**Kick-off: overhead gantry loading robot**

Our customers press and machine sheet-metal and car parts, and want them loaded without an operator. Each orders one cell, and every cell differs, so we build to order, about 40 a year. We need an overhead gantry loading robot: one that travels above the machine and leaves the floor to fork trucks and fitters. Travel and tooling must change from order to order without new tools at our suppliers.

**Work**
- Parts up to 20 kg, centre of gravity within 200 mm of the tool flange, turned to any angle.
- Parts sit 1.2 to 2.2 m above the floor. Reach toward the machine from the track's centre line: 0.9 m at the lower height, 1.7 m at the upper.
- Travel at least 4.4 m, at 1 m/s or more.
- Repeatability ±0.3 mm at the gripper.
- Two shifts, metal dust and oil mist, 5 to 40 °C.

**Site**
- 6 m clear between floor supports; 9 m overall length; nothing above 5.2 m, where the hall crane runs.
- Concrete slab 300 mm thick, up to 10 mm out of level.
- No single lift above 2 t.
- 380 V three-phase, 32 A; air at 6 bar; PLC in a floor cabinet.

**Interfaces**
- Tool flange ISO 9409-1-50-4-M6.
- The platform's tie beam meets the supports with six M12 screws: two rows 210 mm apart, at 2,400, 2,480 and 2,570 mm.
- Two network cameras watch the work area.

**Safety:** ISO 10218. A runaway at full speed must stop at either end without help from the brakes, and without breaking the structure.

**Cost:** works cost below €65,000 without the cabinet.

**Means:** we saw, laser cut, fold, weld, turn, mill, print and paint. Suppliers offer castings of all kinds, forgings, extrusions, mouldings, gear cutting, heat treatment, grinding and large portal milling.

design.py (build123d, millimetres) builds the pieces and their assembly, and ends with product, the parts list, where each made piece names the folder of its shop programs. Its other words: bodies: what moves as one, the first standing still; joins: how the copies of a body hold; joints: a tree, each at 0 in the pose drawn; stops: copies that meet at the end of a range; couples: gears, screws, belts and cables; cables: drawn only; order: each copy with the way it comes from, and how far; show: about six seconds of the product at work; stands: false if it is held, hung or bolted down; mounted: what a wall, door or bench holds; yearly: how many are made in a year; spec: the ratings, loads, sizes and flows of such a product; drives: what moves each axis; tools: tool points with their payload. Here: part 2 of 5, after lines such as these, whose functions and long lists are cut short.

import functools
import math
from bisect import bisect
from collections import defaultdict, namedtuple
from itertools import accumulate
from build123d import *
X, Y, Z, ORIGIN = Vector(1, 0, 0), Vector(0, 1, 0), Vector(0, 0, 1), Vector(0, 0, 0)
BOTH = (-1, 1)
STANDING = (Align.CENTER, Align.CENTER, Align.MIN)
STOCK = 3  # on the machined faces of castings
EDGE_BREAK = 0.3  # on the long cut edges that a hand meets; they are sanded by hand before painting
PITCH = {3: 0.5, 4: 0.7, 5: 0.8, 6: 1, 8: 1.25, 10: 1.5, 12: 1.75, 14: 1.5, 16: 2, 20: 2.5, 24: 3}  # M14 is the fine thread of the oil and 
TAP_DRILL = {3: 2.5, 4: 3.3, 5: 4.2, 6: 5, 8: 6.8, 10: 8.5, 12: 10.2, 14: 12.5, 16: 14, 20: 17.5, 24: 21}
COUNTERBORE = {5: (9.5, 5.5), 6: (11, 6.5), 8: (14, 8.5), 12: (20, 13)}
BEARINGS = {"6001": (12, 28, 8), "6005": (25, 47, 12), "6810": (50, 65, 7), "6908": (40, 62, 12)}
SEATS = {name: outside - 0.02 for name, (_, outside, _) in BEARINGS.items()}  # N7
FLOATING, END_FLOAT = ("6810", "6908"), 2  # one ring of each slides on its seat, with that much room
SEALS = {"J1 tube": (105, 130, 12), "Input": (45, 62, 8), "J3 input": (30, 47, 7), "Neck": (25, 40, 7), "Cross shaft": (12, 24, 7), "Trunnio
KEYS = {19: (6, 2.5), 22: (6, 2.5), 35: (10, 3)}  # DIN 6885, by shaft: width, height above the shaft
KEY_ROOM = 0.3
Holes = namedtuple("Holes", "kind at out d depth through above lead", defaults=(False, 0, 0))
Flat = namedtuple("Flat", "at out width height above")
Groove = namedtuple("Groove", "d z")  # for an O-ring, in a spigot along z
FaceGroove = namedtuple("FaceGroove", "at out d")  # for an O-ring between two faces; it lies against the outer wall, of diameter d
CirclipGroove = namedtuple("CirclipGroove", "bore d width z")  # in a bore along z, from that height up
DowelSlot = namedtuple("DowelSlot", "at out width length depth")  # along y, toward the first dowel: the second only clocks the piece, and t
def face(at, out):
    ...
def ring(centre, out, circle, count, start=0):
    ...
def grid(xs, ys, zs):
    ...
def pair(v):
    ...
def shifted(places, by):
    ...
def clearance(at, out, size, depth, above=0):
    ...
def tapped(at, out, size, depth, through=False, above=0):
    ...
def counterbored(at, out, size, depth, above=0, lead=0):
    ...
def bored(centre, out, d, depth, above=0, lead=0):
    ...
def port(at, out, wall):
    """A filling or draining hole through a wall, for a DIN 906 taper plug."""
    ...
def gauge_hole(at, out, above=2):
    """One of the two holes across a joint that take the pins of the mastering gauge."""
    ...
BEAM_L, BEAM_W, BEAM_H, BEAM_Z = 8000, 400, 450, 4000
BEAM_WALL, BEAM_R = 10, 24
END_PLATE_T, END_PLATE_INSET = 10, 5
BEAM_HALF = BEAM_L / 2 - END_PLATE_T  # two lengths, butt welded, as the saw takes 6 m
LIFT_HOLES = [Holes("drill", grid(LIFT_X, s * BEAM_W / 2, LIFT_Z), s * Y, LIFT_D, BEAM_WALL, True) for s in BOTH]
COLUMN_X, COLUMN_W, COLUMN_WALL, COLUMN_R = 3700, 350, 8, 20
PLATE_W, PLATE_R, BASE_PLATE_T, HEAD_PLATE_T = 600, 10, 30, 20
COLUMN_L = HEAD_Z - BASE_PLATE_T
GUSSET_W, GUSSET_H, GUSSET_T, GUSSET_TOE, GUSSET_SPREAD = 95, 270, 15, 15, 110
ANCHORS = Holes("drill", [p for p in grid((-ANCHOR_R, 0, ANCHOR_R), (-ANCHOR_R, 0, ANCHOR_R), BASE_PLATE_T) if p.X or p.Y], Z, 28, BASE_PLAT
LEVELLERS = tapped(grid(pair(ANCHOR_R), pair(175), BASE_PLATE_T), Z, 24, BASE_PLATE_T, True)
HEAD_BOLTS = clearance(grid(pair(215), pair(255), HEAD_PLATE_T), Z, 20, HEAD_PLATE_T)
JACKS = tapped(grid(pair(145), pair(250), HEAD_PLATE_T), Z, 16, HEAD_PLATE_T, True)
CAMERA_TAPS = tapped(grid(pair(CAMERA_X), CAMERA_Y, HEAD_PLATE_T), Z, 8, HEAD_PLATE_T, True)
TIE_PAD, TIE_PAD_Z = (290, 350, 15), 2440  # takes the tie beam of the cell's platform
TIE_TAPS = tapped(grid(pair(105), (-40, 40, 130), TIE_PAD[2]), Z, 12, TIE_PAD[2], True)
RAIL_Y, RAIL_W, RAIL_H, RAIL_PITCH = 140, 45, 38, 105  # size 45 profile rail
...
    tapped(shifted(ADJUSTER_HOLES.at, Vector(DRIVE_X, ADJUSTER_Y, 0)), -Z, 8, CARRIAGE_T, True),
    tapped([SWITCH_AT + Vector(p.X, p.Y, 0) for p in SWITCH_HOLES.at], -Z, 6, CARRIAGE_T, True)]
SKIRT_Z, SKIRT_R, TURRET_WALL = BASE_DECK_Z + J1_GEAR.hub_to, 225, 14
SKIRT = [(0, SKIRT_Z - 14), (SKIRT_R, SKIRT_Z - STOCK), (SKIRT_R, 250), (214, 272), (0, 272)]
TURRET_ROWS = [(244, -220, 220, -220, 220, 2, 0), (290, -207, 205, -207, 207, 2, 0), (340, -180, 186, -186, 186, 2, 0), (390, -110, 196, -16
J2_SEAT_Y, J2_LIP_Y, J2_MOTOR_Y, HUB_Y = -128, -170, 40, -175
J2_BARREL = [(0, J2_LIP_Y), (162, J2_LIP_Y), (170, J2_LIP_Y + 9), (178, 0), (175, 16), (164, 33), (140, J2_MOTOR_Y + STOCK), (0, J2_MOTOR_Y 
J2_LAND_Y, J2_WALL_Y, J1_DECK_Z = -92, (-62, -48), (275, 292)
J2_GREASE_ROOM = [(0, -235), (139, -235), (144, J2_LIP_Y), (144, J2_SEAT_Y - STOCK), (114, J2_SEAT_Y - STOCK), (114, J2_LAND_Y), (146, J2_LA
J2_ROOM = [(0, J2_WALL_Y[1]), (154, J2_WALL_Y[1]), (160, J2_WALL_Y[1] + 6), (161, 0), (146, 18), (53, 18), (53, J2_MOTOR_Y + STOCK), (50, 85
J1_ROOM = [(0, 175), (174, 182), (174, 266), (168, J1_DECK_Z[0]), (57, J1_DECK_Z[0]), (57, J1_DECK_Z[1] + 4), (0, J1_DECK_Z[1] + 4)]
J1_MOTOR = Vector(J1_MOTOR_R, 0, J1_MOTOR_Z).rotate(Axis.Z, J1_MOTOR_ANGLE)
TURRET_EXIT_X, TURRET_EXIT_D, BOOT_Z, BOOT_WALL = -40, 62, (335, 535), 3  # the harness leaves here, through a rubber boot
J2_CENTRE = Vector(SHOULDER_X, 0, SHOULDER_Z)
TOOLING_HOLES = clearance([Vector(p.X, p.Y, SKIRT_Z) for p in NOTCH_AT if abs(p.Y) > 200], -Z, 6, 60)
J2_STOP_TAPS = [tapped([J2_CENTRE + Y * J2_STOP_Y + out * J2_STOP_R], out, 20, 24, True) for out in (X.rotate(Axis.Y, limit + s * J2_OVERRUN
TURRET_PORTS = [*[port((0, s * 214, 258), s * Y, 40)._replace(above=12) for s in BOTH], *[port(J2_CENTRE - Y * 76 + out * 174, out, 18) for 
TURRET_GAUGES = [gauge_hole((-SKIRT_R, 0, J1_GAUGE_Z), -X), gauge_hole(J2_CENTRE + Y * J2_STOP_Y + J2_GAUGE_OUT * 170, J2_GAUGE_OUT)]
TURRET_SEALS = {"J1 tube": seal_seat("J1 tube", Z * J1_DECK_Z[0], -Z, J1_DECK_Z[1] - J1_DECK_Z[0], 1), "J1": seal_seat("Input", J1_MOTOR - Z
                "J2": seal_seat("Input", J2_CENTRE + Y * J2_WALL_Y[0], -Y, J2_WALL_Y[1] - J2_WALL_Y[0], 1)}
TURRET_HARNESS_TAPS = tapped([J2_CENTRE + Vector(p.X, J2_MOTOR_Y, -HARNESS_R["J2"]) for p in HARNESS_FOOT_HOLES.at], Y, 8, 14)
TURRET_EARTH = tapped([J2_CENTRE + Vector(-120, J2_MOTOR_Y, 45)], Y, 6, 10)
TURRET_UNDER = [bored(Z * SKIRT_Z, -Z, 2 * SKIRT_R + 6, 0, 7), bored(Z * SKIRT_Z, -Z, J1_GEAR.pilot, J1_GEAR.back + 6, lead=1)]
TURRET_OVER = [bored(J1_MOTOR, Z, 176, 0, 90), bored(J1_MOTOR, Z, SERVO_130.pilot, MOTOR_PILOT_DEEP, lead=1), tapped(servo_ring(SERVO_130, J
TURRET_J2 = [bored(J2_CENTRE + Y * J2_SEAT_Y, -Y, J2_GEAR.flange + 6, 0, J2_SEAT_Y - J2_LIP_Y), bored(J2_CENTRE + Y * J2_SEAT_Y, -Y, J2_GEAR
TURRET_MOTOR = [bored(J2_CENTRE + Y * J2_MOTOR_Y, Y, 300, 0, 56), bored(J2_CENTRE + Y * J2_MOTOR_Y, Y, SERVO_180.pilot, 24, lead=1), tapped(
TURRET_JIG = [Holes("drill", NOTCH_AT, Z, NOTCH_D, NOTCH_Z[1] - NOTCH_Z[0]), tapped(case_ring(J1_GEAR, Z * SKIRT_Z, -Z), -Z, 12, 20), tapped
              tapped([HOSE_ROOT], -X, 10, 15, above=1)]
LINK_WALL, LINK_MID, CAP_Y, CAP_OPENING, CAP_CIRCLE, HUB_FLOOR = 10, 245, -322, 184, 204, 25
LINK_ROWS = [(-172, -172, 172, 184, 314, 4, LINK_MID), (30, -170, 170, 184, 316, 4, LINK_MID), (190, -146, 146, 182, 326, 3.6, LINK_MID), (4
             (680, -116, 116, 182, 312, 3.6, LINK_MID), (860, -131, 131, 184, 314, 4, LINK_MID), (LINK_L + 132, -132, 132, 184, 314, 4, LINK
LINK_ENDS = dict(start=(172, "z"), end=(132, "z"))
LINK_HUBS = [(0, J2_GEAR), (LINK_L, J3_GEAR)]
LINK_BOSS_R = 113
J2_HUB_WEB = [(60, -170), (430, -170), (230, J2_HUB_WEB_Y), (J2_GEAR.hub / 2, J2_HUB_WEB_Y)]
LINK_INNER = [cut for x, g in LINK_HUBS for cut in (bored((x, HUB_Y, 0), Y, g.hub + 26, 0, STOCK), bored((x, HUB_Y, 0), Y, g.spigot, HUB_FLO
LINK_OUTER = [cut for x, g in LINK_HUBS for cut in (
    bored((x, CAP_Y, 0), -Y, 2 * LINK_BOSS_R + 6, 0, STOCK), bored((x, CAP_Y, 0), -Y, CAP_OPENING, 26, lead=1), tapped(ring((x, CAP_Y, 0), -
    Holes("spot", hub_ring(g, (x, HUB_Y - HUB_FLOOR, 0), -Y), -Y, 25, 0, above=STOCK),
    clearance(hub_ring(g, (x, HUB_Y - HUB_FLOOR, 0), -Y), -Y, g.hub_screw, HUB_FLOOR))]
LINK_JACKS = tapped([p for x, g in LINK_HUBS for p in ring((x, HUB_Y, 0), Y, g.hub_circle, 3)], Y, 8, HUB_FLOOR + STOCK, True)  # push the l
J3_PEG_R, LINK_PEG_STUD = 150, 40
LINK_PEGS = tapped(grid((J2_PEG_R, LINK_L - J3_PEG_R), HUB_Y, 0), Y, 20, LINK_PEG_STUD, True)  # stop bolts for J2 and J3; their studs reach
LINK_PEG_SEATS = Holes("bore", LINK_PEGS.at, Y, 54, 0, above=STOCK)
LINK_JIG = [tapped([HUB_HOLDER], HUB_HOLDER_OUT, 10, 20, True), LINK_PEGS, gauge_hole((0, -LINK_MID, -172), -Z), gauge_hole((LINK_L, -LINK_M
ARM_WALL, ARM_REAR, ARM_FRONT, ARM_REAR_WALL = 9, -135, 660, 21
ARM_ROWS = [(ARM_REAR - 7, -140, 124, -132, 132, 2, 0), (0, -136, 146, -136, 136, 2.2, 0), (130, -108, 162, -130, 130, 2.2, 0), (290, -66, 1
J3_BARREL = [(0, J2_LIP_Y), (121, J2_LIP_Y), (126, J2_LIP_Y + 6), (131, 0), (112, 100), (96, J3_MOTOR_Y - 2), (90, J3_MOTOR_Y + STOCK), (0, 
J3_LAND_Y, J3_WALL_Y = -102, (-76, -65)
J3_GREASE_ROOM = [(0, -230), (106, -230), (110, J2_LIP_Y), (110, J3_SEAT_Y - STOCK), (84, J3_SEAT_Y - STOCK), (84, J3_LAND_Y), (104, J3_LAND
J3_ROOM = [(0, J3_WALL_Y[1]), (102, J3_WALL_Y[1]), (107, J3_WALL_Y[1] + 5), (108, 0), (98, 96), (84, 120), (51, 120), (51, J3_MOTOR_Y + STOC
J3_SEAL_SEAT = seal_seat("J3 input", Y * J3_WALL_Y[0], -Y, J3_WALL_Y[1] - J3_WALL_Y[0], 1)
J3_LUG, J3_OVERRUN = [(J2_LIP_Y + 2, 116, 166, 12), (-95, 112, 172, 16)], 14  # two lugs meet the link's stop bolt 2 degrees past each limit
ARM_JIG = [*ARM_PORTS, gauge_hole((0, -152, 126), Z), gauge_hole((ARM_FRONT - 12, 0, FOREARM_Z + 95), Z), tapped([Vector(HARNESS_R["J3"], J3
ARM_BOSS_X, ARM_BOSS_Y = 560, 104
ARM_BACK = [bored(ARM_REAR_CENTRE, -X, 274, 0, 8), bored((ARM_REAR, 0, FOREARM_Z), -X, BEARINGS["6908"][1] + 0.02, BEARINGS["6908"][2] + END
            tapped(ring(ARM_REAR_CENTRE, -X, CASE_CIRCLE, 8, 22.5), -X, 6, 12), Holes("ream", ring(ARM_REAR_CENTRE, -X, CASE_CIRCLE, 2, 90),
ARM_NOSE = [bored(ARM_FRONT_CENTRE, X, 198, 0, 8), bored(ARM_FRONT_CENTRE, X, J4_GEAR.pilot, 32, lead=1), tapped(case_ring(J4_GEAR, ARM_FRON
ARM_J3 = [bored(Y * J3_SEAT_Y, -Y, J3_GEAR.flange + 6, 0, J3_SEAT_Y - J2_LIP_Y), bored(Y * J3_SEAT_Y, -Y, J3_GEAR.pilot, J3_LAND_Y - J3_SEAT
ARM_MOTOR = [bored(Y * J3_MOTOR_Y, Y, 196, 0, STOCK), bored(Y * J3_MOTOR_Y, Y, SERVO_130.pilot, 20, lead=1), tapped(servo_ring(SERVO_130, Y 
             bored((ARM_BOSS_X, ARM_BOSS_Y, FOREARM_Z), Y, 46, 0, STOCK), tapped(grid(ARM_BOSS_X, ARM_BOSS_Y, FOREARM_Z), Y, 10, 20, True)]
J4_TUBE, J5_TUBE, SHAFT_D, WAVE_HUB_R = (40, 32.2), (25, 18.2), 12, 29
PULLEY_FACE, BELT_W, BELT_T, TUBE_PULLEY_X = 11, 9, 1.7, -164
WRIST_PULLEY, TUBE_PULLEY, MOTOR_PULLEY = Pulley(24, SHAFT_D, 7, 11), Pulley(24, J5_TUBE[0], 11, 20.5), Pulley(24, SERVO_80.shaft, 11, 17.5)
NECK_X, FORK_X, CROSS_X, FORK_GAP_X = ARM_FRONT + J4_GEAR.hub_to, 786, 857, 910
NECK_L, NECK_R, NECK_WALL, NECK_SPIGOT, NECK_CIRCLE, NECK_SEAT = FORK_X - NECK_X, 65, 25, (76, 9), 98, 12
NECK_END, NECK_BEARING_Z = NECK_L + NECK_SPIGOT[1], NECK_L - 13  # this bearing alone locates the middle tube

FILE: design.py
PRONG_IN, PRONG_OUT, PRONG_R, PRONG_REAR_R = 62, 76, 80, 60
COVER_H, COVER_ROUND, COVER_TOP, COVER_ROOM, COVER_SEAT = 38, 24, 6, (62, 51), 14
COVER_AT = grid(-92, pair(58), 0) + grid(50, pair(50), 0)  # from J5
CARTRIDGE_PILOT, CARTRIDGE_CIRCLE, CARTRIDGE_FLANGE, CARTRIDGE_NOSE = 70, 83, 10, -34
FORK_REAR = [bored(X * FORK_X, -X, 2 * NECK_R + 8, 0, 7), bored(X * FORK_X, -X, NECK_SPIGOT[0], 16, lead=1), tapped(ring(X * FORK_X, -X, NECK_CIRCLE, 8, 22.5), -X, 6, 12)]
FORK_SIDES = {s: [Flat(Vector(955, s * PRONG_OUT, 0), s * Y, 340, 176, STOCK),
                  bored((CROSS_X, s * PRONG_OUT, 0), s * Y, CARTRIDGE_PILOT, 32, lead=1), tapped(ring((CROSS_X, s * PRONG_OUT, 0), s * Y, CARTRIDGE_CIRCLE, 4, 45), s * Y, 5, 11),
                  bored((WRIST_X, s * PRONG_OUT, 0), s * Y, J5_GEAR.pilot if s > 0 else CARTRIDGE_PILOT, PRONG_OUT - PRONG_IN, lead=1)._replace(through=True),
                  tapped((case_ring(J5_GEAR, (WRIST_X, PRONG_OUT, 0), Y) if s > 0 else ring((WRIST_X, -PRONG_OUT, 0), -Y, CARTRIDGE_CIRCLE, 4, 45)) + [Vector(WRIST_X + p.X, s * PRONG_OUT, p.Y) for p in COVER_AT], s * Y, 5, PRONG_OUT - PRONG_IN, True)] for s in BOTH}
COVER_UNDER = [Flat(Vector(-80, 0, 0), -Z, 340, 176, STOCK)]
COVER_HOLES = [Holes("spot", shifted(COVER_AT, Z * COVER_SEAT), Z, 10, 0, above=COVER_H - COVER_SEAT), clearance(shifted(COVER_AT, Z * COVER_SEAT), Z, 5, COVER_SEAT)]
# The mitre gears run in oil: one bath in the fork, one in the head, each with a filling and a draining plug, and seals on every shaft
FORK_PORTS = [port((CROSS_X, 0, s * 62), s * Z, 24) for s in BOTH]
FORK_GAUGE = gauge_hole((WRIST_X, -(PRONG_IN + PRONG_OUT) / 2, PRONG_R), Z)
TRUNNION_Z, TRUNNION_R, CROSS_BEARING = -17, BEARINGS["6810"][0] / 2 - 0.01, BEARINGS["6001"]  # g6: the head's bearing slides on it, and only the J5 reducer locates the head
CROSS_SEAL_Z, CARTRIDGE_GROOVE = CARTRIDGE_NOSE + CROSS_BEARING[2] + 1 + SEALS["Cross shaft"][2], Groove(CARTRIDGE_PILOT, -5)
CARTRIDGE = [(SEATS["6001"] / 2 + 0.5, CARTRIDGE_NOSE), (24.5, CARTRIDGE_NOSE), (TRUNNION_R, CARTRIDGE_NOSE + 1), (TRUNNION_R, TRUNNION_Z), (27, TRUNNION_Z), (27, -13), (CARTRIDGE_PILOT / 2 - 1, -13), (CARTRIDGE_PILOT / 2 - 0.02, -12), (CARTRIDGE_PILOT / 2 - 0.02, 0), (48, 0),
             (48, CARTRIDGE_FLANGE - 0.5), (47.5, CARTRIDGE_FLANGE), (SEATS["6001"] / 2 + 0.5, CARTRIDGE_FLANGE), (SEATS["6001"] / 2, CARTRIDGE_FLANGE - 0.5), (SEATS["6001"] / 2, CARTRIDGE_FLANGE - CROSS_BEARING[2]), (12, CARTRIDGE_FLANGE - CROSS_BEARING[2]),
             (12, CROSS_SEAL_Z + 4), (10, CROSS_SEAL_Z + 4), (10, CROSS_SEAL_Z), (12, CROSS_SEAL_Z), (12, CARTRIDGE_NOSE + CROSS_BEARING[2]), (SEATS["6001"] / 2, CARTRIDGE_NOSE + CROSS_BEARING[2]), (SEATS["6001"] / 2, CARTRIDGE_NOSE + 0.5)]
CARTRIDGE_HOLES = counterbored(ring(Z * CARTRIDGE_FLANGE, Z, CARTRIDGE_CIRCLE, 4, 45), Z, 5, CARTRIDGE_FLANGE)
Mitre = namedtuple("Mitre", "module teeth face bore hub back hand collar", defaults=(1,))  # measured from the apex; the collar, of that length, bears on an inner ring
MITRE_BACK, MITRE_PIN_Z, MITRE_SPIRAL, PIN_D, PIN_L = PRONG_OUT + CARTRIDGE_NOSE, 37, 20, 3, 22
BIG_MITRE, TUBE_MITRE = Mitre(2, 32, 10, SHAFT_D, PIN_L, MITRE_BACK, 1), Mitre(2, 32, 10, J5_TUBE[0], 44, CROSS_X - NECK_X - NECK_BEARING_Z - BEARINGS["6005"][2], -1, 3)
SMALL_MITRE = Mitre(1.5, 24, 8, SHAFT_D, PIN_L, MITRE_BACK, 1)
LEFT_MITRE = SMALL_MITRE._replace(hand=-1)
PULLEY_PIN_Z = PRONG_OUT + CARTRIDGE_FLANGE + 4
CROSS_SHAFT = (14, PRONG_OUT + CARTRIDGE_FLANGE + WRIST_PULLEY.hub + PULLEY_FACE + 2)
CROSS_PINS = Holes("drill", grid(0, SHAFT_D / 2, (MITRE_PIN_Z, PULLEY_PIN_Z)), Y, PIN_D, SHAFT_D, True)
THRUST_D, THRUST_T = 26, 4  # a thrust bearing at each end of the middle tube locates the inner shaft
WAVE_SET_Z, PULLEY_SET_Z, TUBE_SET_Z, TUBE_MITRE_ROOM = -40, 5, 64, MITRE_BACK + THRUST_T  # no set screw stands over a needle bearing
J4_TUBE_X = (TUBE_PULLEY_X + END_FLOAT, ARM_FRONT + 4)
J5_TUBE_X = (TUBE_PULLEY_X - TUBE_PULLEY.hub - PULLEY_FACE - 2, CROSS_X - TUBE_MITRE_ROOM)
COUPLING_X, COUPLING_L, COUPLING_D = J5_TUBE_X[0] - THRUST_T, 54, 36
J6_SHAFT_X = (COUPLING_X - 22, CROSS_X - CROSS_SHAFT[0])
J6_SHAFT_PIN = Holes("drill", grid(0, SHAFT_D / 2, CROSS_X - MITRE_PIN_Z), Y, PIN_D, SHAFT_D, True)
NEEDLE_D, NEEDLE_L, TUBE_NEEDLE_L, SHAFT_LEAD = 19, 12, 16, (0.45, 2)  # the lead-in is ground on both ends of each shaft
NEEDLE_SEAT_L = NEEDLE_L + SEALS["J6 shaft"][2]
NEEDLE_SEATS = [Holes("ream", [Z * x], s * Z, NEEDLE_D - 0.01, NEEDLE_SEAT_L) for s, x in zip(BOTH, J5_TUBE_X)]  # M6
TUBE_NEEDLE_SEAT = bored(Z * J4_TUBE_X[0], -Z, SEALS["J5 tube"][1] - 0.03, TUBE_NEEDLE_L + SEALS["J5 tube"][2])  # P6, as the outer ring turns
# Thin ball bearings steady the shafts, which then whirl at 8,000 rpm and more, and run at 5,400 at most.
# A mandrel holds each on the tube's axis at a cross hole, through which retaining compound is pressed round it. The ground shaft slides through its inner ring
INNER_STEADIES, OUTER_STEADY, STEADY_L, STEADY_GAP, BOND_HOLE_D = (144, 477), 314, 4, 0.2, 2.5
J4_BOND_HOLES, J5_BOND_HOLES = (Holes("drill", grid(0, d / 2, [x + STEADY_L / 2 for x in xs]), Y, BOND_HOLE_D, (d - bore) / 2, True) for (d, bore), xs in ((J4_TUBE, [OUTER_STEADY]), (J5_TUBE, INNER_STEADIES)))
DIMPLE_D, DIMPLE_DEPTH, DIMPLE_SINK = 5.2, 1, 1.42  # a set screw's tip seats that deep in the drill's cone


def dimples(tube, x, turn):
    return [Holes("drill", [out * tube[0] / 2 + Z * x], out, DIMPLE_D, DIMPLE_DEPTH) for out in (v.rotate(Axis.Z, turn) for v in (X, Y))]


J4_DIMPLES = dimples(J4_TUBE, ARM_REAR - PULLEY_SET_Z, -90) + dimples(J4_TUBE, ARM_FRONT + WAVE_SET_Z, 0)
J5_DIMPLES = dimples(J5_TUBE, TUBE_PULLEY_X - PULLEY_SET_Z, -90) + dimples(J5_TUBE, CROSS_X - TUBE_SET_Z, -90)
TENSIONER_D, TENSIONER_THROW, TENSIONER_X, TENSIONER_Z = 30, 3, (WRIST_X + CROSS_X) / 2, -16.5  # there it takes up the 480 belt's spare 4 mm
BELT_Z = CARTRIDGE_FLANGE + WRIST_PULLEY.hub + 1 + PULLEY_FACE / 2  # above the fork's cheek
TENSIONER_TAPS = {s: tapped(grid(TENSIONER_X + TENSIONER_THROW, s * PRONG_OUT, TENSIONER_Z), s * Y, 6, PRONG_OUT - PRONG_IN, True) for s in BOTH}

# ---------------------------------------------------------------- wrist head (origin on J5), flange and gripper
HEAD_R, HEAD_FRONT, HEAD_SIDE, HEAD_HUB_Y, HEAD_FLOOR = 58, 140, 57, PRONG_OUT + J5_GEAR.hub_from, 10
HEAD_BARREL = [(0, -HEAD_SIDE - STOCK), (52, -HEAD_SIDE - STOCK), (57, -54), (60, 0), (57, 54), (52, HEAD_SIDE + STOCK), (0, HEAD_SIDE + STOCK)]
HEAD_NOSE = [(0, 0), (53, 0), (53, 70), (HEAD_R, 112), (HEAD_R, HEAD_FRONT + STOCK), (0, HEAD_FRONT + 6)]
HEAD_ROOM = [(0, -90), (28, -90), (30, -HEAD_SIDE - STOCK), (30, -39), (44, -35), (46, 0), (42, HEAD_HUB_Y - HEAD_FLOOR - 2), (0, HEAD_HUB_Y - HEAD_FLOOR - 2)]
HEAD_NOSE_ROOM = [(0, 20), (26, 20), (28, 56), (41, 72), (41, 180), (0, 184)]
HEAD_TRUNNION = [bored(-Y * HEAD_SIDE, -Y, 124, 0, STOCK), bored(-Y * HEAD_SIDE, -Y, SEATS["6810"], SEALS["Trunnion"][2] + BEARINGS["6810"][2], lead=0.5),
                 Holes("spot", hub_ring(J5_GEAR, Y * (HEAD_HUB_Y - HEAD_FLOOR), -Y), -Y, 12, 0, above=3)]
HEAD_DRIVEN = [bored(Y * HEAD_SIDE, Y, 124, 0, STOCK), bored(Y * HEAD_SIDE, Y, J5_GEAR.pilot + 4, HEAD_SIDE - HEAD_HUB_Y), bored(Y * HEAD_HUB_Y, Y, J5_GEAR.spigot, 13, lead=0.5), clearance(hub_ring(J5_GEAR, Y * HEAD_HUB_Y, Y), Y, 6, HEAD_FLOOR + 2)]
HEAD_O_RING_BORE = 60
HEAD_GROOVE = FaceGroove(Y * HEAD_HUB_Y, Y, HEAD_O_RING_BORE + 2 * O_RING_CORD)  # closes the oil bath under the J5 hub, outside its pilot and screws
HEAD_FACE = [bored(X * HEAD_FRONT, X, 2 * HEAD_R + 6, 0, 5), bored(X * HEAD_FRONT, X, J6_GEAR.pilot, 33, lead=0.5), tapped(case_ring(J6_GEAR, X * HEAD_FRONT, X), X, 5, 11)]
HEAD_PORTS = [port(s * 59.5 * Z, s * Z, 15) for s in BOTH]
HEAD_GAUGES = [gauge_hole((0, -46, 57), Z), gauge_hole((HEAD_FRONT - 12, 0, HEAD_R), Z)]
FLANGE_T, TOOL_CIRCLE, TOOL_PILOT, TOOL_RIM, TOOL_RIM_H = FLANGE_X - HEAD_FRONT - J6_GEAR.hub_to, 50, 31.5, 63, 6  # ISO 9409-1-50-4-M6
FLANGE_STEP = FLANGE_T - TOOL_RIM_H
FLANGE = [(J6_GEAR.spigot / 2 + 0.5, 0), (39.5, 0), (40, 0.5), (40, FLANGE_STEP - 1), (39, FLANGE_STEP), (TOOL_RIM / 2, FLANGE_STEP), (TOOL_RIM / 2, FLANGE_T - 0.5), (TOOL_RIM / 2 - 0.5, FLANGE_T), (TOOL_PILOT / 2 + 0.5, FLANGE_T), (TOOL_PILOT / 2, FLANGE_T - 0.5), (TOOL_PILOT / 2, 5), (J6_GEAR.spigot / 2, 5), (J6_GEAR.spigot / 2, 0.5)]
FLANGE_HOLES = [Holes("spot", hub_ring(J6_GEAR, Z * FLANGE_T, Z), Z, COUNTERBORE[6][0], TOOL_RIM_H + COUNTERBORE[6][1]), clearance(hub_ring(J6_GEAR, Z * FLANGE_T, Z), Z, 6, FLANGE_T)]  # the heads lie below the step
FLANGE_CUTS = [*FLANGE_HOLES, tapped(ring(Z * FLANGE_T, Z, TOOL_CIRCLE, 4, 45), Z, 6, FLANGE_T, True), Holes("ream", grid(0, TOOL_CIRCLE / 2, FLANGE_T), Z, 6, 8)]
FLANGE_GAUGE = gauge_hole((0, 40, FLANGE_STEP / 2), Y, 0)
TOOL_T, TOOL_PLATE, TOOL_ARM = 12, (150, 84), (200, 40)
GRIPPER, JAW, JAW_X, JAW_STROKE = (160, 70, 50), (44, 24, 18), 54, 16
GRIPPER_HOLES = counterbored(grid(pair(52), pair(26), GRIPPER[2]), Z, 6, GRIPPER[2])
TOOL_HOLES = counterbored(ring(Z * TOOL_T, Z, TOOL_CIRCLE, 4, 45), Z, 6, TOOL_T)
RISER = (20, GRIPPER[1], 90)  # two of them hold the jaws 55 ahead of the hose's loop
RISER_TAPS = [tapped(grid(0, [p.Y for p in GRIPPER_HOLES[0].at[:2]], z), out, 6, 16) for z, out in ((0, -Z), (RISER[2], Z))]
RISER_HOLES = clearance(shifted(GRIPPER_HOLES[0].at, Z * (TOOL_T - GRIPPER[2])), Z, 6, TOOL_T)
TOOL_CUTS = [*TOOL_HOLES, Holes("ream", grid(0, TOOL_CIRCLE / 2, TOOL_T), Z, 6, TOOL_T, True), RISER_HOLES]
TOOL_HOLDER_TAP = tapped(grid(TOOL_ARM[0], 0, TOOL_T / 2), X, 8, 16)
JAW_RISE, FINGER_FOOT, FINGER_BLADE, FINGER_H = 4, 12, 12, 42
GRIP_PAD = (3, JAW[1], 28)  # rubber, for a hold of over five times the weight of the work
JAW_TAPS = tapped(grid((-2, 14), 0, JAW_RISE), Z, 6, 12)
FINGER_HOLES = clearance(shifted(JAW_TAPS.at, Z * (FINGER_FOOT - JAW_RISE)), Z, 6, FINGER_FOOT)


# ================================================================ modelling helpers
def section(x, y0, y1, z0, z1, n, mid, slope, side):
    """The outline across X at x: y0 to y1 wide at height mid, z0 to z1 high. n: 2 an ellipse, 3 full, 6 nearly square; (above, below) if they differ. Both halves lean in from mid by slope, the draft."""
    y, half, edges = (y0 + y1) / 2, (y1 - y0) / 2, []
    for high, power in zip((z1 - mid, z0 - mid), n if isinstance(n, tuple) else (n, n)):
        if abs(high) < 1e-6:
            edges.append(Edge.make_line((x, y1, mid), (x, y0, mid)))
            continue
        lean = min(slope * abs(high), 0.6 * half)
        turns = [k * math.pi / 400 for k in range(401)]
        rise = [abs(math.sin(t)) ** (2 / power) if 0 < k < 400 else 0 for k, t in enumerate(turns)]
        fine = [Vector(x, y + (half - lean * r) * math.copysign(abs(math.cos(t)) ** (2 / power), math.cos(t)), mid + high * r) for t, r in zip(turns, rise)]
        run = [0, *accumulate((b - a).length for a, b in zip(fine, fine[1:]))]
        spots = [(bisect(run, s := run[-1] * k / 12) - 1, s) for k in range(1, 12)]
        points = [fine[0], *(fine[i] + (fine[i + 1] - fine[i]) * ((s - run[i]) / (run[i + 1] - run[i])) for i, s in spots), fine[-1]]
        ways = [Vector(0, -lean, way * high).normalized() * (run[-1] / 12) for way in (1, -1)]
        edges.append(Edge.make_spline(points, ways, parameters=list(range(13)), scale=False))
    return Wire([edges[side < 0], Edge.make_line((x, y0, mid), (x, y1, mid))] if side else edges)


def rounded(s, depth, how):
    """Rows that close the end s over depth: a "dome", a barrel about "y" or "z" (which narrows at its tip, for draft), or "flat" with an edge of that radius."""
    x, y0, y1, z0, z1, n, mid = s
    y, out = (y0 + y1) / 2, []
    for f in (0.12, 0.2, 0.3, 0.4, 0.5, 0.6, 0.7, 0.8, 0.87, 0.93, 0.97, 0.99, 1):
        fy, fz = {"dome": (f, f), "y": (1, f), "z": (f, 1 - (1 - f) ** 4 * 1.3), "flat": (1, 1)}[how]
        edge = abs(depth) * (1 - f) * (how == "flat")
        out.append((x + depth * (1 - math.sqrt(1 - f * f)), y + (y0 - y) * fy + edge, y + (y1 - y) * fy - edge, mid + (z0 - mid) * fz + edge, mid + (z1 - mid) * fz - edge, n, mid))
    return out


def even(rows):
    """Rows at even steps, on curves that pass through the given ones and never overshoot them: a loft through uneven sections bulges."""
    flat = [(*r[:5], *(r[5] if isinstance(r[5], tuple) else (r[5], r[5])), r[6]) for r in rows]
    steps = [math.hypot(b[0] - a[0], max(abs(v - u) for u, v in zip(a[1:5], b[1:5]))) for a, b in zip(flat, flat[1:])]
    rates = [[(v - u) / h for u, v in zip(a, b)] for a, b, h in zip(flat, flat[1:], steps)]
    slopes = [rates[0], *([2 * p * q / (p + q) if p * q > 0 else 0 for p, q in zip(a, b)] for a, b in zip(rates, rates[1:])), rates[-1]]
    out, count = [], min(max(round(sum(steps) / 15), 20), 40)
    for i in range(count):
        s, k = i * sum(steps) / (count - 1), 0
        while k < len(steps) - 1 and s > steps[k]:
            s, k = s - steps[k], k + 1
        t, h = s / steps[k], steps[k]
        r = [(1 + 2 * t) * (1 - t) ** 2 * a + t * (1 - t) ** 2 * h * p + t * t * (3 - 2 * t) * b + t * t * (t - 1) * h * q for a, b, p, q in zip(flat[k], flat[k + 1], slopes[k], slopes[k + 1])]
        out.append((*r[:5], (r[5], r[6]), r[7]))
    return out


def laid(rows, wall, start, end, past):
    rows = [(*r[:5], r[5] if len(r) > 5 else 2.5, r[6] if len(r) > 6 else (r[3] + r[4]) / 2) for r in rows]
    if wall:
        slope = lambda k, i: (rows[min(k + 1, len(rows) - 1)][i] - rows[max(k - 1, 0)][i]) / (rows[min(k + 1, len(rows) - 1)][0] - rows[max(k - 1, 0)][0])
        rows = [(r[0], *(r[i] + wall * math.hypot(1, slope(k, i)) * (1 if i % 2 else -1) for i in range(1, 5)), *r[5:]) for k, r in enumerate(rows)]
    for way, how in ((1, start), (-1, end)):
        first, rest = (rows[0], rows[1:]) if way > 0 else (rows[-1], rows[-2::-1])
        first = (first[0] + way * (wall if how else -past * bool(wall)), *first[1:])
        rows = ((rounded(first, way * max(how[0] - wall, 1), how[1]) if how else [first]) + rest)[::way]
    return even(rows)


def body(rows, wall=0.0, start=None, end=None, side=0, past=1.0, draft=1.5, at=Plane.XY):
    """A smooth solid along X through rows (x, y0, y1, z0, z1, n, mid); n and mid may be left off; mid = z0 (a flat bottom) is for solid bodies with square or dome ends only.
    start, end: (depth, "dome", "y", "z" or "flat") closes that end inside the first or last x, round or with an edge radius, and the next row lies further in than depth; None cuts it square and leaves it open.
    With wall: the room inside, which runs past an open end. side: 1 or -1 gives only what lies above or below mid; a room then reaches 1 past it, so that a half shell is the one less the other. at: where X, Y and Z lie."""
    rows = [(*r[:6], r[6] - side * bool(wall)) for r in laid(rows, wall, start, end, past)]
    near = [(rows[max(k - 1, 0)], rows[min(k + 1, len(rows) - 1)]) for k in range(len(rows))]
    steep = [min(math.hypot(1, max(abs(b[1] - a[1]), abs(b[2] - a[2])) / (b[0] - a[0])), 4) for a, b in near]
    return Solid.make_loft([at * section(*r, math.tan(math.radians(draft)) * s, side) for r, s in zip(rows, steep)])


def spun(profile, centre=ORIGIN, axis=Z):
    """The solid of a (radius, height) profile about an axis."""
    plane = face(centre, axis)
    outline = Wire.make_polygon([plane.from_local_coords((r, 0, h)) for r, h in profile])
    return Solid.revolve(Face(outline), 360, Axis(centre, axis))


def drill_depth(holes):
    """How deep the drill's full diameter goes."""
    if holes.kind == "tap":
        return holes.depth + (2 if holes.through else 3) * PITCH[holes.d]
    return holes.depth + (holes.through or holes.kind == "ream")


def machine(*cuts):
    """Takes holes, bores, flats, slots and grooves out of the part being built."""
    for cut in cuts:
        if isinstance(cut, Flat):
            plane = face(cut.at, cut.out)
            add(Solid.make_box(cut.width, cut.height, cut.above + 1, plane.shift_origin(plane.from_local_coords((-cut.width / 2, -cut.height / 2, 0)))), mode=Mode.SUBTRACT)
            continue
        if isinstance(cut, DowelSlot):
            with BuildSketch(face(cut.at, cut.out)) as slot:
                SlotOverall(cut.length, cut.width, rotation=90)
            extrude(slot.sketch, amount=cut.depth, dir=-cut.out, mode=Mode.SUBTRACT)
            continue
        if isinstance(cut, Groove):
            (wide, deep), r = O_RING_GROOVE, cut.d / 2
            add(spun([(r - deep, -wide / 2), (r + 1, -wide / 2), (r + 1, wide / 2), (r - deep, wide / 2)], Z * cut.z), mode=Mode.SUBTRACT)
            continue
        if isinstance(cut, FaceGroove):
            (wide, deep), r = O_RING_GROOVE, cut.d / 2
            add(spun([(r - wide, -deep), (r, -deep), (r, 1), (r - wide, 1)], cut.at, cut.out), mode=Mode.SUBTRACT)
            continue
        if isinstance(cut, CirclipGroove):
            with Locations(Z * cut.z):
                Cylinder(cut.d / 2, cut.width, align=STANDING, mode=Mode.SUBTRACT)
            continue
        r, top, deep = cut.d / 2, cut.above + 0.5, drill_depth(cut)
        point = lambda radius: [(radius, -deep), (0, -deep - radius * math.tan(math.radians(31)))]
        mouth = [(0, top), (r + cut.lead, top), (r + cut.lead, 0), (r, -cut.lead)] if cut.lead else [(0, top), (r, top)]
        if cut.kind in ("bore", "spot") or cut.through:
            foot = [(r, -deep), (0, -deep)]
        elif cut.kind == "drill":
            foot = point(r)
        else:
            core, end = (TAP_DRILL[cut.d] / 2, cut.depth) if cut.kind == "tap" else (r - 0.1, deep)
            foot = [(r, -end), *[(core, -end)] * (end < deep), *point(core)]
        add([spun(mouth + foot, p, cut.out) for p in cut.at], mode=Mode.SUBTRACT)


def pocket(cut, corner):
    """The room that an end mill clears over a flat."""
    outline = Face.make_rect(cut.width, cut.height, face(cut.at, cut.out))
    return Solid.extrude(outline.fillet_2d(corner, outline.vertices()), cut.out * (cut.above + 1))


def spline_corners(room):
    """The outline of the pinion's splines, whose roots lie inside its bore."""
    half, root, tip = SPLINE_W / 2, PINION_BORE / 2 - 1, SPLINE_D / 2 + room
    return [Vector(x, y, 0).rotate(Axis.Z, 360 * k / SPLINE_COUNT) for k in range(SPLINE_COUNT) for x, y in ((root, -half), (tip, -half), (tip, half), (root, half))]


def splines(start, end, room):
    return Solid.extrude(Face(Wire.make_polygon(shifted(spline_corners(room), Z * start))), Z * (end - start))


def keyway(shaft, start, end, room=KEY_ROOM):
    """The slot for a DIN 6885 key on +x of a shaft along z; with no room, the key itself."""
    width, height = KEYS[shaft]
    return Solid.make_box(shaft / 2 + height + room, width, end - start, Plane((0, -width / 2, start)))


def flank(module, teeth, helix=0.0, backlash=BACKLASH):
    """One side of a tooth as the hob leaves it, root first: (radius, angle from the middle of the tooth)."""
    stretch = 1 / math.cos(math.radians(helix))
    pitch_r, slope, tip = module * stretch * teeth / 2, math.atan(math.tan(math.radians(20)) * stretch), 0.2 * module
    half_gap, low = (math.pi * module / 2 + backlash) * stretch / 2, 1.25 * module - tip
    corner = half_gap - low * math.tan(slope) - tip / math.cos(slope)
    k = 1 / math.sin(slope) ** 2
    high = (pitch_r - math.sqrt(pitch_r ** 2 + k * ((pitch_r + module) ** 2 - pitch_r ** 2))) / k
    cutter = [(corner + tip * math.cos(g), low + tip * math.sin(g), g) for g in (math.pi / 2, 0.9, 0.55)]
    cutter += [(half_gap - v * math.tan(slope), v, slope) for v in (low + (high - low) * f for f in (0.1, 0.4, 0.6, 0.8, 1))]
    return [(math.hypot(x := v / math.tan(g), pitch_r - v), math.pi / teeth - math.atan2(x, pitch_r - v) + (x - u) / pitch_r) for u, v, g in cutter]


def toothed(module, teeth, width, helix=0.0, backlash=BACKLASH):
    """Involute teeth from z = 0 up, right-handed, with one tooth on +x at half height."""
    side = flank(module, teeth, helix, backlash)
    twist = 2 * width * math.sin(math.radians(helix)) / (module * teeth)
    polar = lambda r, a: Vector(r * math.cos(a - twist / 2), r * math.sin(a - twist / 2), 0)
    edges = []
    for k in range(teeth):
        a, step = 2 * math.pi * k / teeth, 2 * math.pi / teeth
        up, down = [polar(r, a - t) for r, t in side], [polar(r, a + t) for r, t in side[::-1]]
        edges += [Edge.make_spline(up), Edge.make_three_point_arc(up[-1], polar(side[-1][0], a), down[0]), Edge.make_spline(down), Edge.make_line(down[-1], polar(side[0][0], a + step - side[0][1]))]
    outline = Face(Wire(edges))
    return Solid.extrude_linear_with_rotation(outline, ORIGIN, Z * width, math.degrees(twist)) if helix else Solid.extrude(outline, Z * width)


def folded(path, thick):
    """The section of a sheet bent along a path of right angles, lying to the left of it, with an inner radius of 1.5 thicknesses."""
    points = [Vector(*p) for p in path]
    lefts = [Z.cross((b - a).normalized()) for a, b in zip(points, points[1:])]
    other = [p + (a + b) * (thick / (1 + a.dot(b))) for p, a, b in zip(points, lefts[:1] + lefts, lefts + lefts[-1:])]
    outline = Face(Wire.make_polygon(points + other[::-1]))
    for p, q, a, b in zip(points[1:], other[1:], lefts, lefts[1:]):
        for corner, radius in zip((p, q) if a.cross(b).Z > 0 else (q, p), (2.5 * thick, 1.5 * thick)):
            outline = outline.fillet_2d(radius, [outline.vertices().sort_by_distance(corner)[0]])
    return outline


def pear(big, small, apart):
    """The outline round a circle at the origin and a smaller one on -x."""
    a = math.asin((big - small) / apart)
    n = Vector(-math.sin(a), math.cos(a), 0)
    m, rear = Vector(n.X, -n.Y, 0), -X * apart
    return Face(Wire([Edge.make_three_point_arc(m * big, X * big, n * big), Edge.make_line(n * big, rear + n * small),
                      Edge.make_three_point_arc(rear + n * small, rear - X * small, rear + m * small), Edge.make_line(rear + m * small, m * big)]))


def pear_block(big, small, height, draft=2):
    """A drafted block on the wrist's outline, from z = 0 up (or down)."""
    less, apart = abs(height) * math.tan(math.radians(draft)), WRIST_X - CROSS_X
    return Solid.make_loft([pear(big, small, apart).outer_wire(), pear(big - less, small - less, apart).outer_wire().translate(Z * height)], ruled=True)

def octagon(side, across):
    """A square with its corners cut back to that size across them."""
    a, b = side / 2, across / math.sqrt(2) - side / 2
    return [(a, b), (b, a), (-b, a), (-a, b), (-a, -b), (-b, -a), (b, -a), (a, -b)]


# ================================================================ made pieces: columns and beam
def make_column():
    with BuildPart() as part:
        with BuildSketch():
            RectangleRounded(COLUMN_W, COLUMN_W, COLUMN_R)
            RectangleRounded(COLUMN_W - 2 * COLUMN_WALL, COLUMN_W - 2 * COLUMN_WALL, COLUMN_R - COLUMN_WALL, mode=Mode.SUBTRACT)
        extrude(amount=COLUMN_L)
        machine(COLUMN_TAPS, COLUMN_VENT)
    return part.part


def plate(length, width, thick, corner, *cuts, deburred=False):
    """A cut plate about the origin, lying on z = 0."""
    with BuildPart() as part:
        with BuildSketch():
            RectangleRounded(length, width, corner)
        extrude(amount=thick)
        if deburred:
            chamfer(part.edges().filter_by(Plane.XY), EDGE_BREAK)
        machine(*cuts)
    return part.part


def shaped_plate(corners, thick, *cuts, deburred=False):
    with BuildPart() as part:
        with BuildSketch():
            Polygon(*corners, align=None)
        extrude(amount=thick, dir=Z)
        if deburred:
            chamfer(part.edges().filter_by(Plane.XY), EDGE_BREAK)
        machine(*cuts)
    return part.part


def flat_bar(length, width, thick, *cuts):
    """A sawn bar from x = 0, lying on z = 0."""
    with BuildPart() as part:
        Box(length, width, thick, align=(Align.MIN, Align.CENTER, Align.MIN))
        machine(*cuts)
    return part.part


def turned(profile, *cuts):
    with BuildPart() as part:
        with BuildSketch(Plane.XZ):
            Polygon(*profile, align=None)
        revolve(axis=Axis.Z)
        machine(*cuts)
    return part.part


def hollow_section(width, height, wall, corner, length, *cuts):
    with BuildPart() as part:
        with BuildSketch():
            RectangleRounded(width, height, corner)
            RectangleRounded(width - 2 * wall, height - 2 * wall, corner - wall, mode=Mode.SUBTRACT)
        extrude(amount=length)
        machine(*cuts)
    return part.part


def bent(path, thick, start, length, *cuts, deburred=False):
    """A sheet folded along a path in y and z, running along x."""
    section_face = Plane.YZ.offset(start).location * folded(path, thick)
    with BuildPart() as part:
        extrude(section_face, amount=length, dir=X)
        if deburred:
            rims = [*part.faces().filter_by(Axis.X), *[part.faces().sort_by_distance((start + length / 2, *p))[:2].sort_by(SortBy.AREA)[0] for p in (path[0], path[-1])]]
            chamfer([edge for rim in rims for edge in rim.edges() if not math.isclose(edge.length, thick)], EDGE_BREAK)
        machine(*cuts)
    return part.part


def make_base_plate():
    return plate(PLATE_W, PLATE_W, BASE_PLATE_T, PLATE_R, ANCHORS, LEVELLERS, deburred=True)


def make_head_plate():
    return plate(PLATE_W, PLATE_W, HEAD_PLATE_T, PLATE_R, HEAD_BOLTS, CAMERA_TAPS, deburred=True)


def make_foot_plate():
    return plate(PLATE_W, PLATE_W, HEAD_PLATE_T, PLATE_R, HEAD_BOLTS, JACKS, deburred=True)


def make_gusset():
    return shaped_plate([(GUSSET_TOE, 0), (GUSSET_W, 0), (GUSSET_W, GUSSET_TOE), (GUSSET_TOE, GUSSET_H), (0, GUSSET_H), (0, GUSSET_TOE)], GUSSET_T, deburred=True)


def make_tie_pad():
    return plate(*TIE_PAD, PLATE_R, TIE_TAPS, deburred=True)


def make_beam_half():
    with BuildPart() as part:
        with BuildSketch(Plane.YZ), Locations((0, BEAM_H / 2)):
            RectangleRounded(BEAM_W, BEAM_H, BEAM_R)
            RectangleRounded(BEAM_W - 2 * BEAM_WALL, BEAM_H - 2 * BEAM_WALL, BEAM_R - BEAM_WALL, mode=Mode.SUBTRACT)
        extrude(amount=BEAM_HALF)
        machine(*LIFT_HOLES)
    return part.part


def make_end_plate():
    return plate(BEAM_W - 2 * END_PLATE_INSET, BEAM_H - 2 * END_PLATE_INSET, END_PLATE_T, BEAM_R - END_PLATE_INSET, deburred=True)


def seat_strip(length, width, thick, shoulder_y, taps):
    """A bar with a seat at that thickness, and a reference shoulder along its +y side."""
    with BuildPart() as part:
        with BuildSketch(Plane.YZ):
            Polygon((-width / 2, 0), (width / 2, 0), (width / 2, thick + SHOULDER_H), (shoulder_y, thick + SHOULDER_H), (shoulder_y, thick), (-width / 2, thick), align=None)
        extrude(amount=length, dir=X)
        machine(taps)
    return part.part


def make_rail_strip():
    return seat_strip(STRIP_L, STRIP_W, STRIP_T, RAIL_W / 2, STRIP_TAPS)


def make_rack_strip():
    return seat_strip(RACK_STRIP_L, RACK_STRIP_W, RACK_STRIP_T, RACK_W - MODULE - RACK_SCREW_Y, RACK_TAPS)


def make_rack():
    """Pitch line on y = 0, teeth toward -y; the ends are cut along the teeth, in the middle of a gap."""
    stretch, lean = 1 / math.cos(math.radians(HELIX)), math.tan(math.radians(HELIX))
    half = lambda y: RACK_PITCH / 4 - (BACKLASH / 2 - y * math.tan(math.radians(20))) * stretch
    root, tip = 1.25 * MODULE, -MODULE
    teeth = [(RACK_PITCH * (k + 0.5) + s * half(y), y) for k in range(RACK_L // RACK_PITCH) for s, y in ((-1, root), (-1, tip), (1, tip), (1, root))]
    with BuildPart() as part:
        with BuildSketch(Plane((lean * RACK_W / 2, 0, -RACK_W / 2))):
            Polygon((0, RACK_W + tip), (0, root), *teeth, (RACK_L, root), (RACK_L, RACK_W + tip), align=None)
        extrude(amount=RACK_W * stretch, dir=Vector(-lean, 0, 1).normalized())
        machine(*RACK_HOLES)
    return part.part


def make_stop_plate():
    width, height, thick = STOP_PLATE
    return shaped_plate([(-width / 2, 0), (width / 2, 0), (width / 2, height - 20), (width / 2 - 20, height), (20 - width / 2, height), (-width / 2, height - 20)], thick, BUFFER_TAP)


def make_stop_rib():
    width, height = STOP_RIB
    return shaped_plate([(GUSSET_TOE, 0), (width, 0), (width, GUSSET_TOE), (GUSSET_TOE, height), (0, height), (0, GUSSET_TOE)], STOP_PLATE[2])


def make_switch_cam():
    return shaped_plate([(-CAM_L / 2, 0), (CAM_L / 2, 0), (CAM_L / 2, CAM_H - 10), (CAM_L / 2 - 20, CAM_H), (20 - CAM_L / 2, CAM_H), (-CAM_L / 2, CAM_H - 10)], CAM_T)


def make_tray():
    return bent(TRAY_PATH, TRAY_T, 0, TRAY_L, TRAY_HOLES, CHAIN_HOLES, deburred=True)


def make_tray_bracket():
    return bent(BRACKET_PATH, BRACKET_T, -BRACKET_W / 2, BRACKET_W, BRACKET_TAPS)


def make_duct():
    return bent(DUCT_PATH, DUCT_T, 0, DUCT_L, DUCT_HOLES, deburred=True)


# ================================================================ made pieces: carriage
def make_carriage_plate():
    return plate(CARRIAGE_L, CARRIAGE_W, CARRIAGE_T, 2, GEARBOX_WAY, *BUMPER_NOTCHES, *CARRIAGE_CUTS, deburred=True)


def side_outline():
    return [(-CARRIAGE_L / 2, 0), (CARRIAGE_L / 2, 0), (CARRIAGE_L / 2, SIDE_H - 8), (CARRIAGE_L / 2 - 8, SIDE_H), (8 - CARRIAGE_L / 2, SIDE_H), (-CARRIAGE_L / 2, SIDE_H - 8)]


def make_front_plate():
    return shaped_plate(side_outline(), SIDE_T, SIDE_HOLES, deburred=True)


def make_rear_plate():
    return shaped_plate(side_outline(), SIDE_T, SIDE_HOLES, SIDE_TAPS, deburred=True)


def make_side_post():
    with BuildPart() as part:
        Box(POST_W, POST_W, POST_H, align=STANDING)
        machine(POST_TAPS)
    return part.part


def make_clamp_disc():
    return turned(DISC)


def make_block_pad():
    return plate(PAD_W, PAD_W, PAD_T, 8, PAD_HOLES)


def make_bumper():
    return plate(*BUMPER, PLATE_R, deburred=True)


def make_adapter_plate():
    return plate(*ADAPTER, 20, *ADAPTER_CUTS, deburred=True)


def make_drive_plate():
    with BuildPart() as part:
        with BuildSketch():
            RectangleRounded(*DRIVE_PLATE[:2], 12)
            with Locations(*DRIVE_AT):  # slots, to set the backlash
                SlotCenterToCenter(DRIVE_SLOT, 15, rotation=90, mode=Mode.SUBTRACT)
        extrude(amount=DRIVE_PLATE[2])
        chamfer([edge for side in part.faces().filter_by(Axis.Z) for edge in side.outer_wire().edges()], EDGE_BREAK)
        machine(*DRIVE_PLATE_CUTS)
    return part.part


def make_adjuster():
    with BuildPart() as part:
        Box(*ADJUSTER, align=STANDING)
        machine(ADJUSTER_HOLES, ADJUSTER_TAP)
    return part.part


def make_pinion():
    teeth = toothed(MODULE, PINION_TEETH, PINION_W, HELIX)
    with BuildPart() as part:
        add(teeth)
        machine(bored(ORIGIN, -Z, PINION_BORE, PINION_W, lead=0.5)._replace(through=True))
        add(splines(0, PINION_W, 0), mode=Mode.SUBTRACT)
    return part.part


def make_end_washer():
    return turned(END_WASHER)


def make_chain_mast():
    return bent(MAST_PATH, MAST_T, -MAST_W / 2, MAST_W, MAST_FOOT_HOLES, MAST_TOP_HOLES, deburred=True)


# ================================================================ made pieces: castings of the arm. Each has its outer body and its core
def casting(outer, core, *cuts):
    with BuildPart() as part:
        add(outer)
        add(core, mode=Mode.SUBTRACT)
        machine(*cuts)
    return part.part


@functools.cache
def base_body():
    with BuildPart() as part:
        with BuildSketch(Plane.XY.offset(-STOCK)):
            RectangleRounded(FOOT_L, FOOT_W, FOOT_R)
        extrude(amount=FOOT_T + STOCK + 2, taper=2)
        fillet(part.edges().group_by(Axis.Z)[-1], 5)
        add(spun(BASE_SHELL))
        for deep, width, height in ((64, BOX_W + 22, BOX_Z + BOX_H / 2 + 4), (46, J1_STOP[1] + 56, BASE_H)):  # pads for the connector box and the stop
            with BuildSketch(Plane((-FOOT_L / 2 - 5.5, 0, -STOCK))):
                RectangleRounded(deep, width, 10, align=(Align.MIN, Align.CENTER))
            extrude(amount=height, taper=1.1)
        for angle in (BASE_RIB_ANGLE, -BASE_RIB_ANGLE, 180 + BASE_RIB_ANGLE, 180 - BASE_RIB_ANGLE):
            sides = [Wire.make_polygon([(r - z / 30, s * (12 - z / 25), z) for r, z in BASE_RIB]) for s in BOTH]
            add(Solid.make_loft(sides, ruled=True).rotate(Axis.Z, angle))
    return part.part


@functools.cache
def base_core():
    with BuildPart() as part:
        add(spun(BASE_ROOM))
        with BuildSketch(Plane.YZ.offset(-FOOT_L / 2 - 40)), Locations((0, BOX_Z)):
            RectangleRounded(*WINDOW, 16)
        extrude(amount=130)
    return part.part


def make_base():
    return casting(base_body(), [base_core(), pocket(BASE_SLOT, 5)], *BASE_BOLT_HOLES, *BASE_UNDER, BASE_DOWEL_SLOT, *BASE_OVER, *BASE_SIDES[0], *BASE_SIDES[1], *BASE_REAR)


UPRIGHT = Plane(ORIGIN, x_dir=Z, z_dir=Y)


def j1_motor_pad():
    """Drawn out from the parting to both sides, so that it leaves the sand."""
    stations = [(-48, -178, -96, 296, 347.5), (0, -219, -62, 262, 352), (100, -212, -48, 268, 349.5), (140, -140, -66, 280, 348)]  # y; x from, to; z from, to
    frames = [Wire.make_polygon([(x0, y, z1), (x1, y, z1), (x1, y, z0), (x0 + 26, y, z0), (x0, y, z0 + 36)]) for y, x0, x1, z0, z1 in stations]
    return Solid.make_loft(frames, ruled=True)


@functools.cache
def turret_body():
    with BuildPart() as part:
        add(body(TURRET_ROWS, at=UPRIGHT))
        add([spun(SKIRT), spun(J2_BARREL, J2_CENTRE, Y), j1_motor_pad()])
    return part.part


@functools.cache
def turret_cores():
    """The core of the hollow body with the room of J1, and that of the grease room of J2."""
    with BuildPart() as part:
        add(body(TURRET_ROWS, TURRET_WALL, at=UPRIGHT))
        add(spun([(0, 150), (240, 150), (240, J1_DECK_Z[1]), (0, J1_DECK_Z[1])]), mode=Mode.SUBTRACT)  # the skirt stays thick, under its deck
        add(spun([(0, -180), (172, -180), (172, J2_WALL_Y[1] + 8), (0, J2_WALL_Y[1] + 8)], J2_CENTRE, Y), mode=Mode.SUBTRACT)  # and so does the reducer's seat
        add(spun([(0, -60), (41, -60), (41, -24), (106, -24), (106, 100), (0, 100)], J1_MOTOR), mode=Mode.SUBTRACT)  # and the motors'
        add(spun([(0, 18), (146, 18), (164, 36), (164, 130), (0, 130)], J2_CENTRE, Y), mode=Mode.SUBTRACT)
        add([spun([(0, -75), (23, -75), (23, -6), (0, -6)], J1_MOTOR), spun([(41, -53), (58, -53), (68, -43), (68, -24), (41, -24)], J1_MOTOR)])  # in and round the boss of the J1 input's seal
        add([spun(J1_ROOM), spun(J2_ROOM, J2_CENTRE, Y), spun([(0, 300), (TURRET_EXIT_D / 2, 300), (TURRET_EXIT_D / 2, 480), (0, 483)], X * TURRET_EXIT_X)])
    return part.part, spun(J2_GREASE_ROOM, J2_CENTRE, Y)


def make_turret():
    return casting(turret_body(), turret_cores(), *TURRET_UNDER, *TURRET_OVER, *TURRET_J2, *TURRET_MOTOR, *TURRET_JIG, TOOLING_HOLES,
                   *[cut for seat in TURRET_SEALS.values() for cut in seat], *TURRET_PORTS, *J2_STOP_TAPS, *TURRET_GAUGES, TURRET_HARNESS_TAPS, TURRET_EARTH)


@functools.cache
def link_body():
    with BuildPart() as part:
        add(body(LINK_ROWS, at=Plane.XZ, **LINK_ENDS))
        for x, gear in LINK_HUBS:
            add(spun([(0, HUB_Y + STOCK), (gear.hub / 2 + 5, HUB_Y + STOCK), (gear.hub / 2 + 12, -215), (0, -215)], X * x, Y))
            add(spun([(0, CAP_Y - STOCK), (LINK_BOSS_R, CAP_Y - STOCK), (LINK_BOSS_R + 5, -275), (0, -275)], X * x, Y))
        add([spun([(0, STOCK), (21, STOCK), (25, -14), (0, -14)], p, Y) for p in LINK_PEGS.at])
    return part.part


@functools.cache
def link_core():
    with BuildPart() as part:
        add(body(LINK_ROWS, LINK_WALL, at=Plane.XZ, **LINK_ENDS))
        add(spun(J2_HUB_WEB, ORIGIN, Y), mode=Mode.SUBTRACT)
        add([spun([(0, 0), (38, 0), (21, -LINK_PEG_STUD), (0, -LINK_PEG_STUD)], p, Y) for p in LINK_PEGS.at], mode=Mode.SUBTRACT)
        for x, gear in LINK_HUBS:  # thick floors under the screws, thick rims under the caps
            add(spun([(0, -170), (gear.hub / 2 + 28, -170), (gear.hub / 2, HUB_Y - HUB_FLOOR - STOCK), (0, HUB_Y - HUB_FLOOR - STOCK)], X * x, Y), mode=Mode.SUBTRACT)
            add(spun([(0, -340), (LINK_BOSS_R + 30, -340), (LINK_BOSS_R - 5, -300), (0, -300)], X * x, Y), mode=Mode.SUBTRACT)
            opening, pilot = CAP_OPENING / 2 - 4, gear.spigot / 2 - 4
            add(spun([(0, -140), (pilot - 3, -140), (pilot, HUB_Y + STOCK), (pilot, -250), (opening, -250), (opening, CAP_Y - STOCK), (opening - 4, -365), (0, -365)], X * x, Y))
    return part.part


def make_link_arm():
    return casting(link_body(), link_core(), *LINK_INNER, *LINK_OUTER, LINK_PEG_SEATS, *LINK_JIG, LINK_JACKS)


@functools.cache
def arm_body():
    with BuildPart() as part:
        add(body(ARM_ROWS, at=Plane.XZ))
        with BuildSketch():  # draft on both ends
            Polygon((ARM_REAR - 5.5, 0), (ARM_REAR - 2, -150), (ARM_FRONT + 2, -150), (ARM_FRONT + 5.5, 0), (ARM_FRONT + 2, 150), (ARM_REAR - 2, 150), align=None)
        extrude(amount=200, both=True, mode=Mode.INTERSECT)
        add([spun(J3_BARREL, ORIGIN, Y), spun([(0, 70), (24, 70), (19, ARM_BOSS_Y + STOCK), (0, ARM_BOSS_Y + STOCK)], Vector(ARM_BOSS_X, 0, FOREARM_Z), Y)])
        lug = Solid.make_loft([Wire.make_polygon([(r0, y, -w), (r1, y, -w), (r1, y, w), (r0, y, w)]) for y, r0, r1, w in J3_LUG], ruled=True)
        add([lug.rotate(Axis.Y, 180 - limit - s * J3_OVERRUN) for limit, s in zip(LIMITS["J3"], BOTH)])
    return part.part

@functools.cache
def arm_cores():
    """The core of the hollow body, and that of the grease room of J3."""
    rear, front = ARM_REAR + ARM_REAR_WALL, ARM_FRONT - 28
    with BuildPart() as part:
        add(body(ARM_ROWS, ARM_WALL, at=Plane.XZ))
        add(spun([(0, rear), (200, rear), (200, front), (0, front)], ORIGIN, X), mode=Mode.INTERSECT)
        add(spun([(0, -180), (120, -180), (120, J3_WALL_Y[1] + 6), (0, J3_WALL_Y[1] + 6)], ORIGIN, Y), mode=Mode.SUBTRACT)
        add(spun([(0, 118), (100, 118), (100, 150), (0, 150)], ORIGIN, Y), mode=Mode.SUBTRACT)
        add([spun(J3_ROOM, ORIGIN, Y), spun([(0, ARM_REAR - 50), (26, ARM_REAR - 48), (26, -60), (0, -60)], Z * FOREARM_Z, X),
             spun([(0, front - 10), (66, front - 10), (66, ARM_FRONT + 60), (0, ARM_FRONT + 65)], Z * FOREARM_Z, X)])
    return part.part, spun(J3_GREASE_ROOM, ORIGIN, Y)


def make_arm_housing():
    return casting(arm_body(), arm_cores(), *ARM_BACK, *ARM_NOSE, *ARM_J3, *ARM_MOTOR, *J3_SEAL_SEAT, *ARM_JIG)


@functools.cache
def fork_body():
    with BuildPart() as part:
        add([Plane(X * WRIST_X, x_dir=X, z_dir=Y).location * pear_block(PRONG_R + 2.5, PRONG_REAR_R + 2.5, s * (PRONG_OUT + STOCK)) for s in BOTH])
        add(spun([(0, FORK_X - 6), (NECK_R, FORK_X - STOCK), (NECK_R + 1, FORK_X + 20), (56, FORK_GAP_X - 8), (0, FORK_GAP_X - 8)], ORIGIN, X))
    return part.part


@functools.cache
def fork_cores():
    """The core of the bevel gears' room, and that of the gap between the prongs."""
    with BuildPart() as room:
        add(spun([(0, FORK_X - 45), (35, FORK_X - 42), (35, FORK_X + 18), (36.5, FORK_X + 22), (36.5, CROSS_X), (0, CROSS_X)], ORIGIN, X))
        half = [(0, 110), (30, 110), (32, PRONG_OUT + STOCK), (32, 52), (39, 45)]
        add(spun(half + [(r, -h) for r, h in half[::-1]], X * CROSS_X, Y))
    with BuildPart() as gap:
        with BuildSketch(), Locations((FORK_GAP_X, 0)):
            RectangleRounded(WRIST_X + PRONG_R + 35 - FORK_GAP_X, 2 * PRONG_IN, 8, align=(Align.MIN, Align.CENTER))
        extrude(amount=PRONG_R + 30, both=True)
    return room.part, gap.part


def make_wrist_fork():
    return casting(fork_body(), fork_cores(), *FORK_REAR, *FORK_SIDES[-1], *FORK_SIDES[1], *TENSIONER_TAPS.values(), *FORK_PORTS, FORK_GAUGE)


@functools.cache
def cover_body():
    with BuildPart() as part:
        add(pear_block(PRONG_R, PRONG_REAR_R, COVER_H + STOCK).translate(-Z * STOCK))
        fillet(part.edges().group_by(Axis.Z)[-1], COVER_ROUND)
    return part.part


@functools.cache
def cover_room():
    with BuildPart() as part:
        add(pear_block(COVER_ROOM[0] + 1, COVER_ROOM[1] + 1, COVER_H - COVER_TOP + STOCK + 1).translate(-Z * (STOCK + 1)))
        fillet(part.edges().group_by(Axis.Z)[-1], 14)
        with Locations(*COVER_AT[:2]):  # bosses for the screws
            Cylinder(9, 2 * COVER_H, mode=Mode.SUBTRACT)
    return part.part


def make_belt_cover():
    return casting(cover_body(), cover_room(), *COVER_UNDER, *COVER_HOLES)


@functools.cache
def head_body():
    with BuildPart() as part:
        add([spun(HEAD_BARREL, ORIGIN, Y), spun(HEAD_NOSE, ORIGIN, X)])
    return part.part


@functools.cache
def head_core():
    with BuildPart() as part:
        add([spun(HEAD_ROOM, ORIGIN, Y), spun(HEAD_NOSE_ROOM, ORIGIN, X)])
    return part.part


def make_wrist_head():
    return casting(head_body(), head_core(), *HEAD_TRUNNION, *HEAD_DRIVEN, HEAD_GROOVE, *HEAD_FACE, *HEAD_PORTS, *HEAD_GAUGES)


# ================================================================ made pieces: the rest of the arm
def make_fork_bar():
    return plate(*FORK_BAR, 1, FORK_BAR_HOLES, deburred=True)


def make_fork_pocket():
    return hollow_section(*FORK_POCKET[:2], FORK_POCKET_WALL, FORK_POCKET_R, FORK_POCKET[2])


def make_connector_box():
    return hollow_section(BOX_W, BOX_H, BOX_WALL, BOX_R, BOX_DEEP, BOX_HOLES)
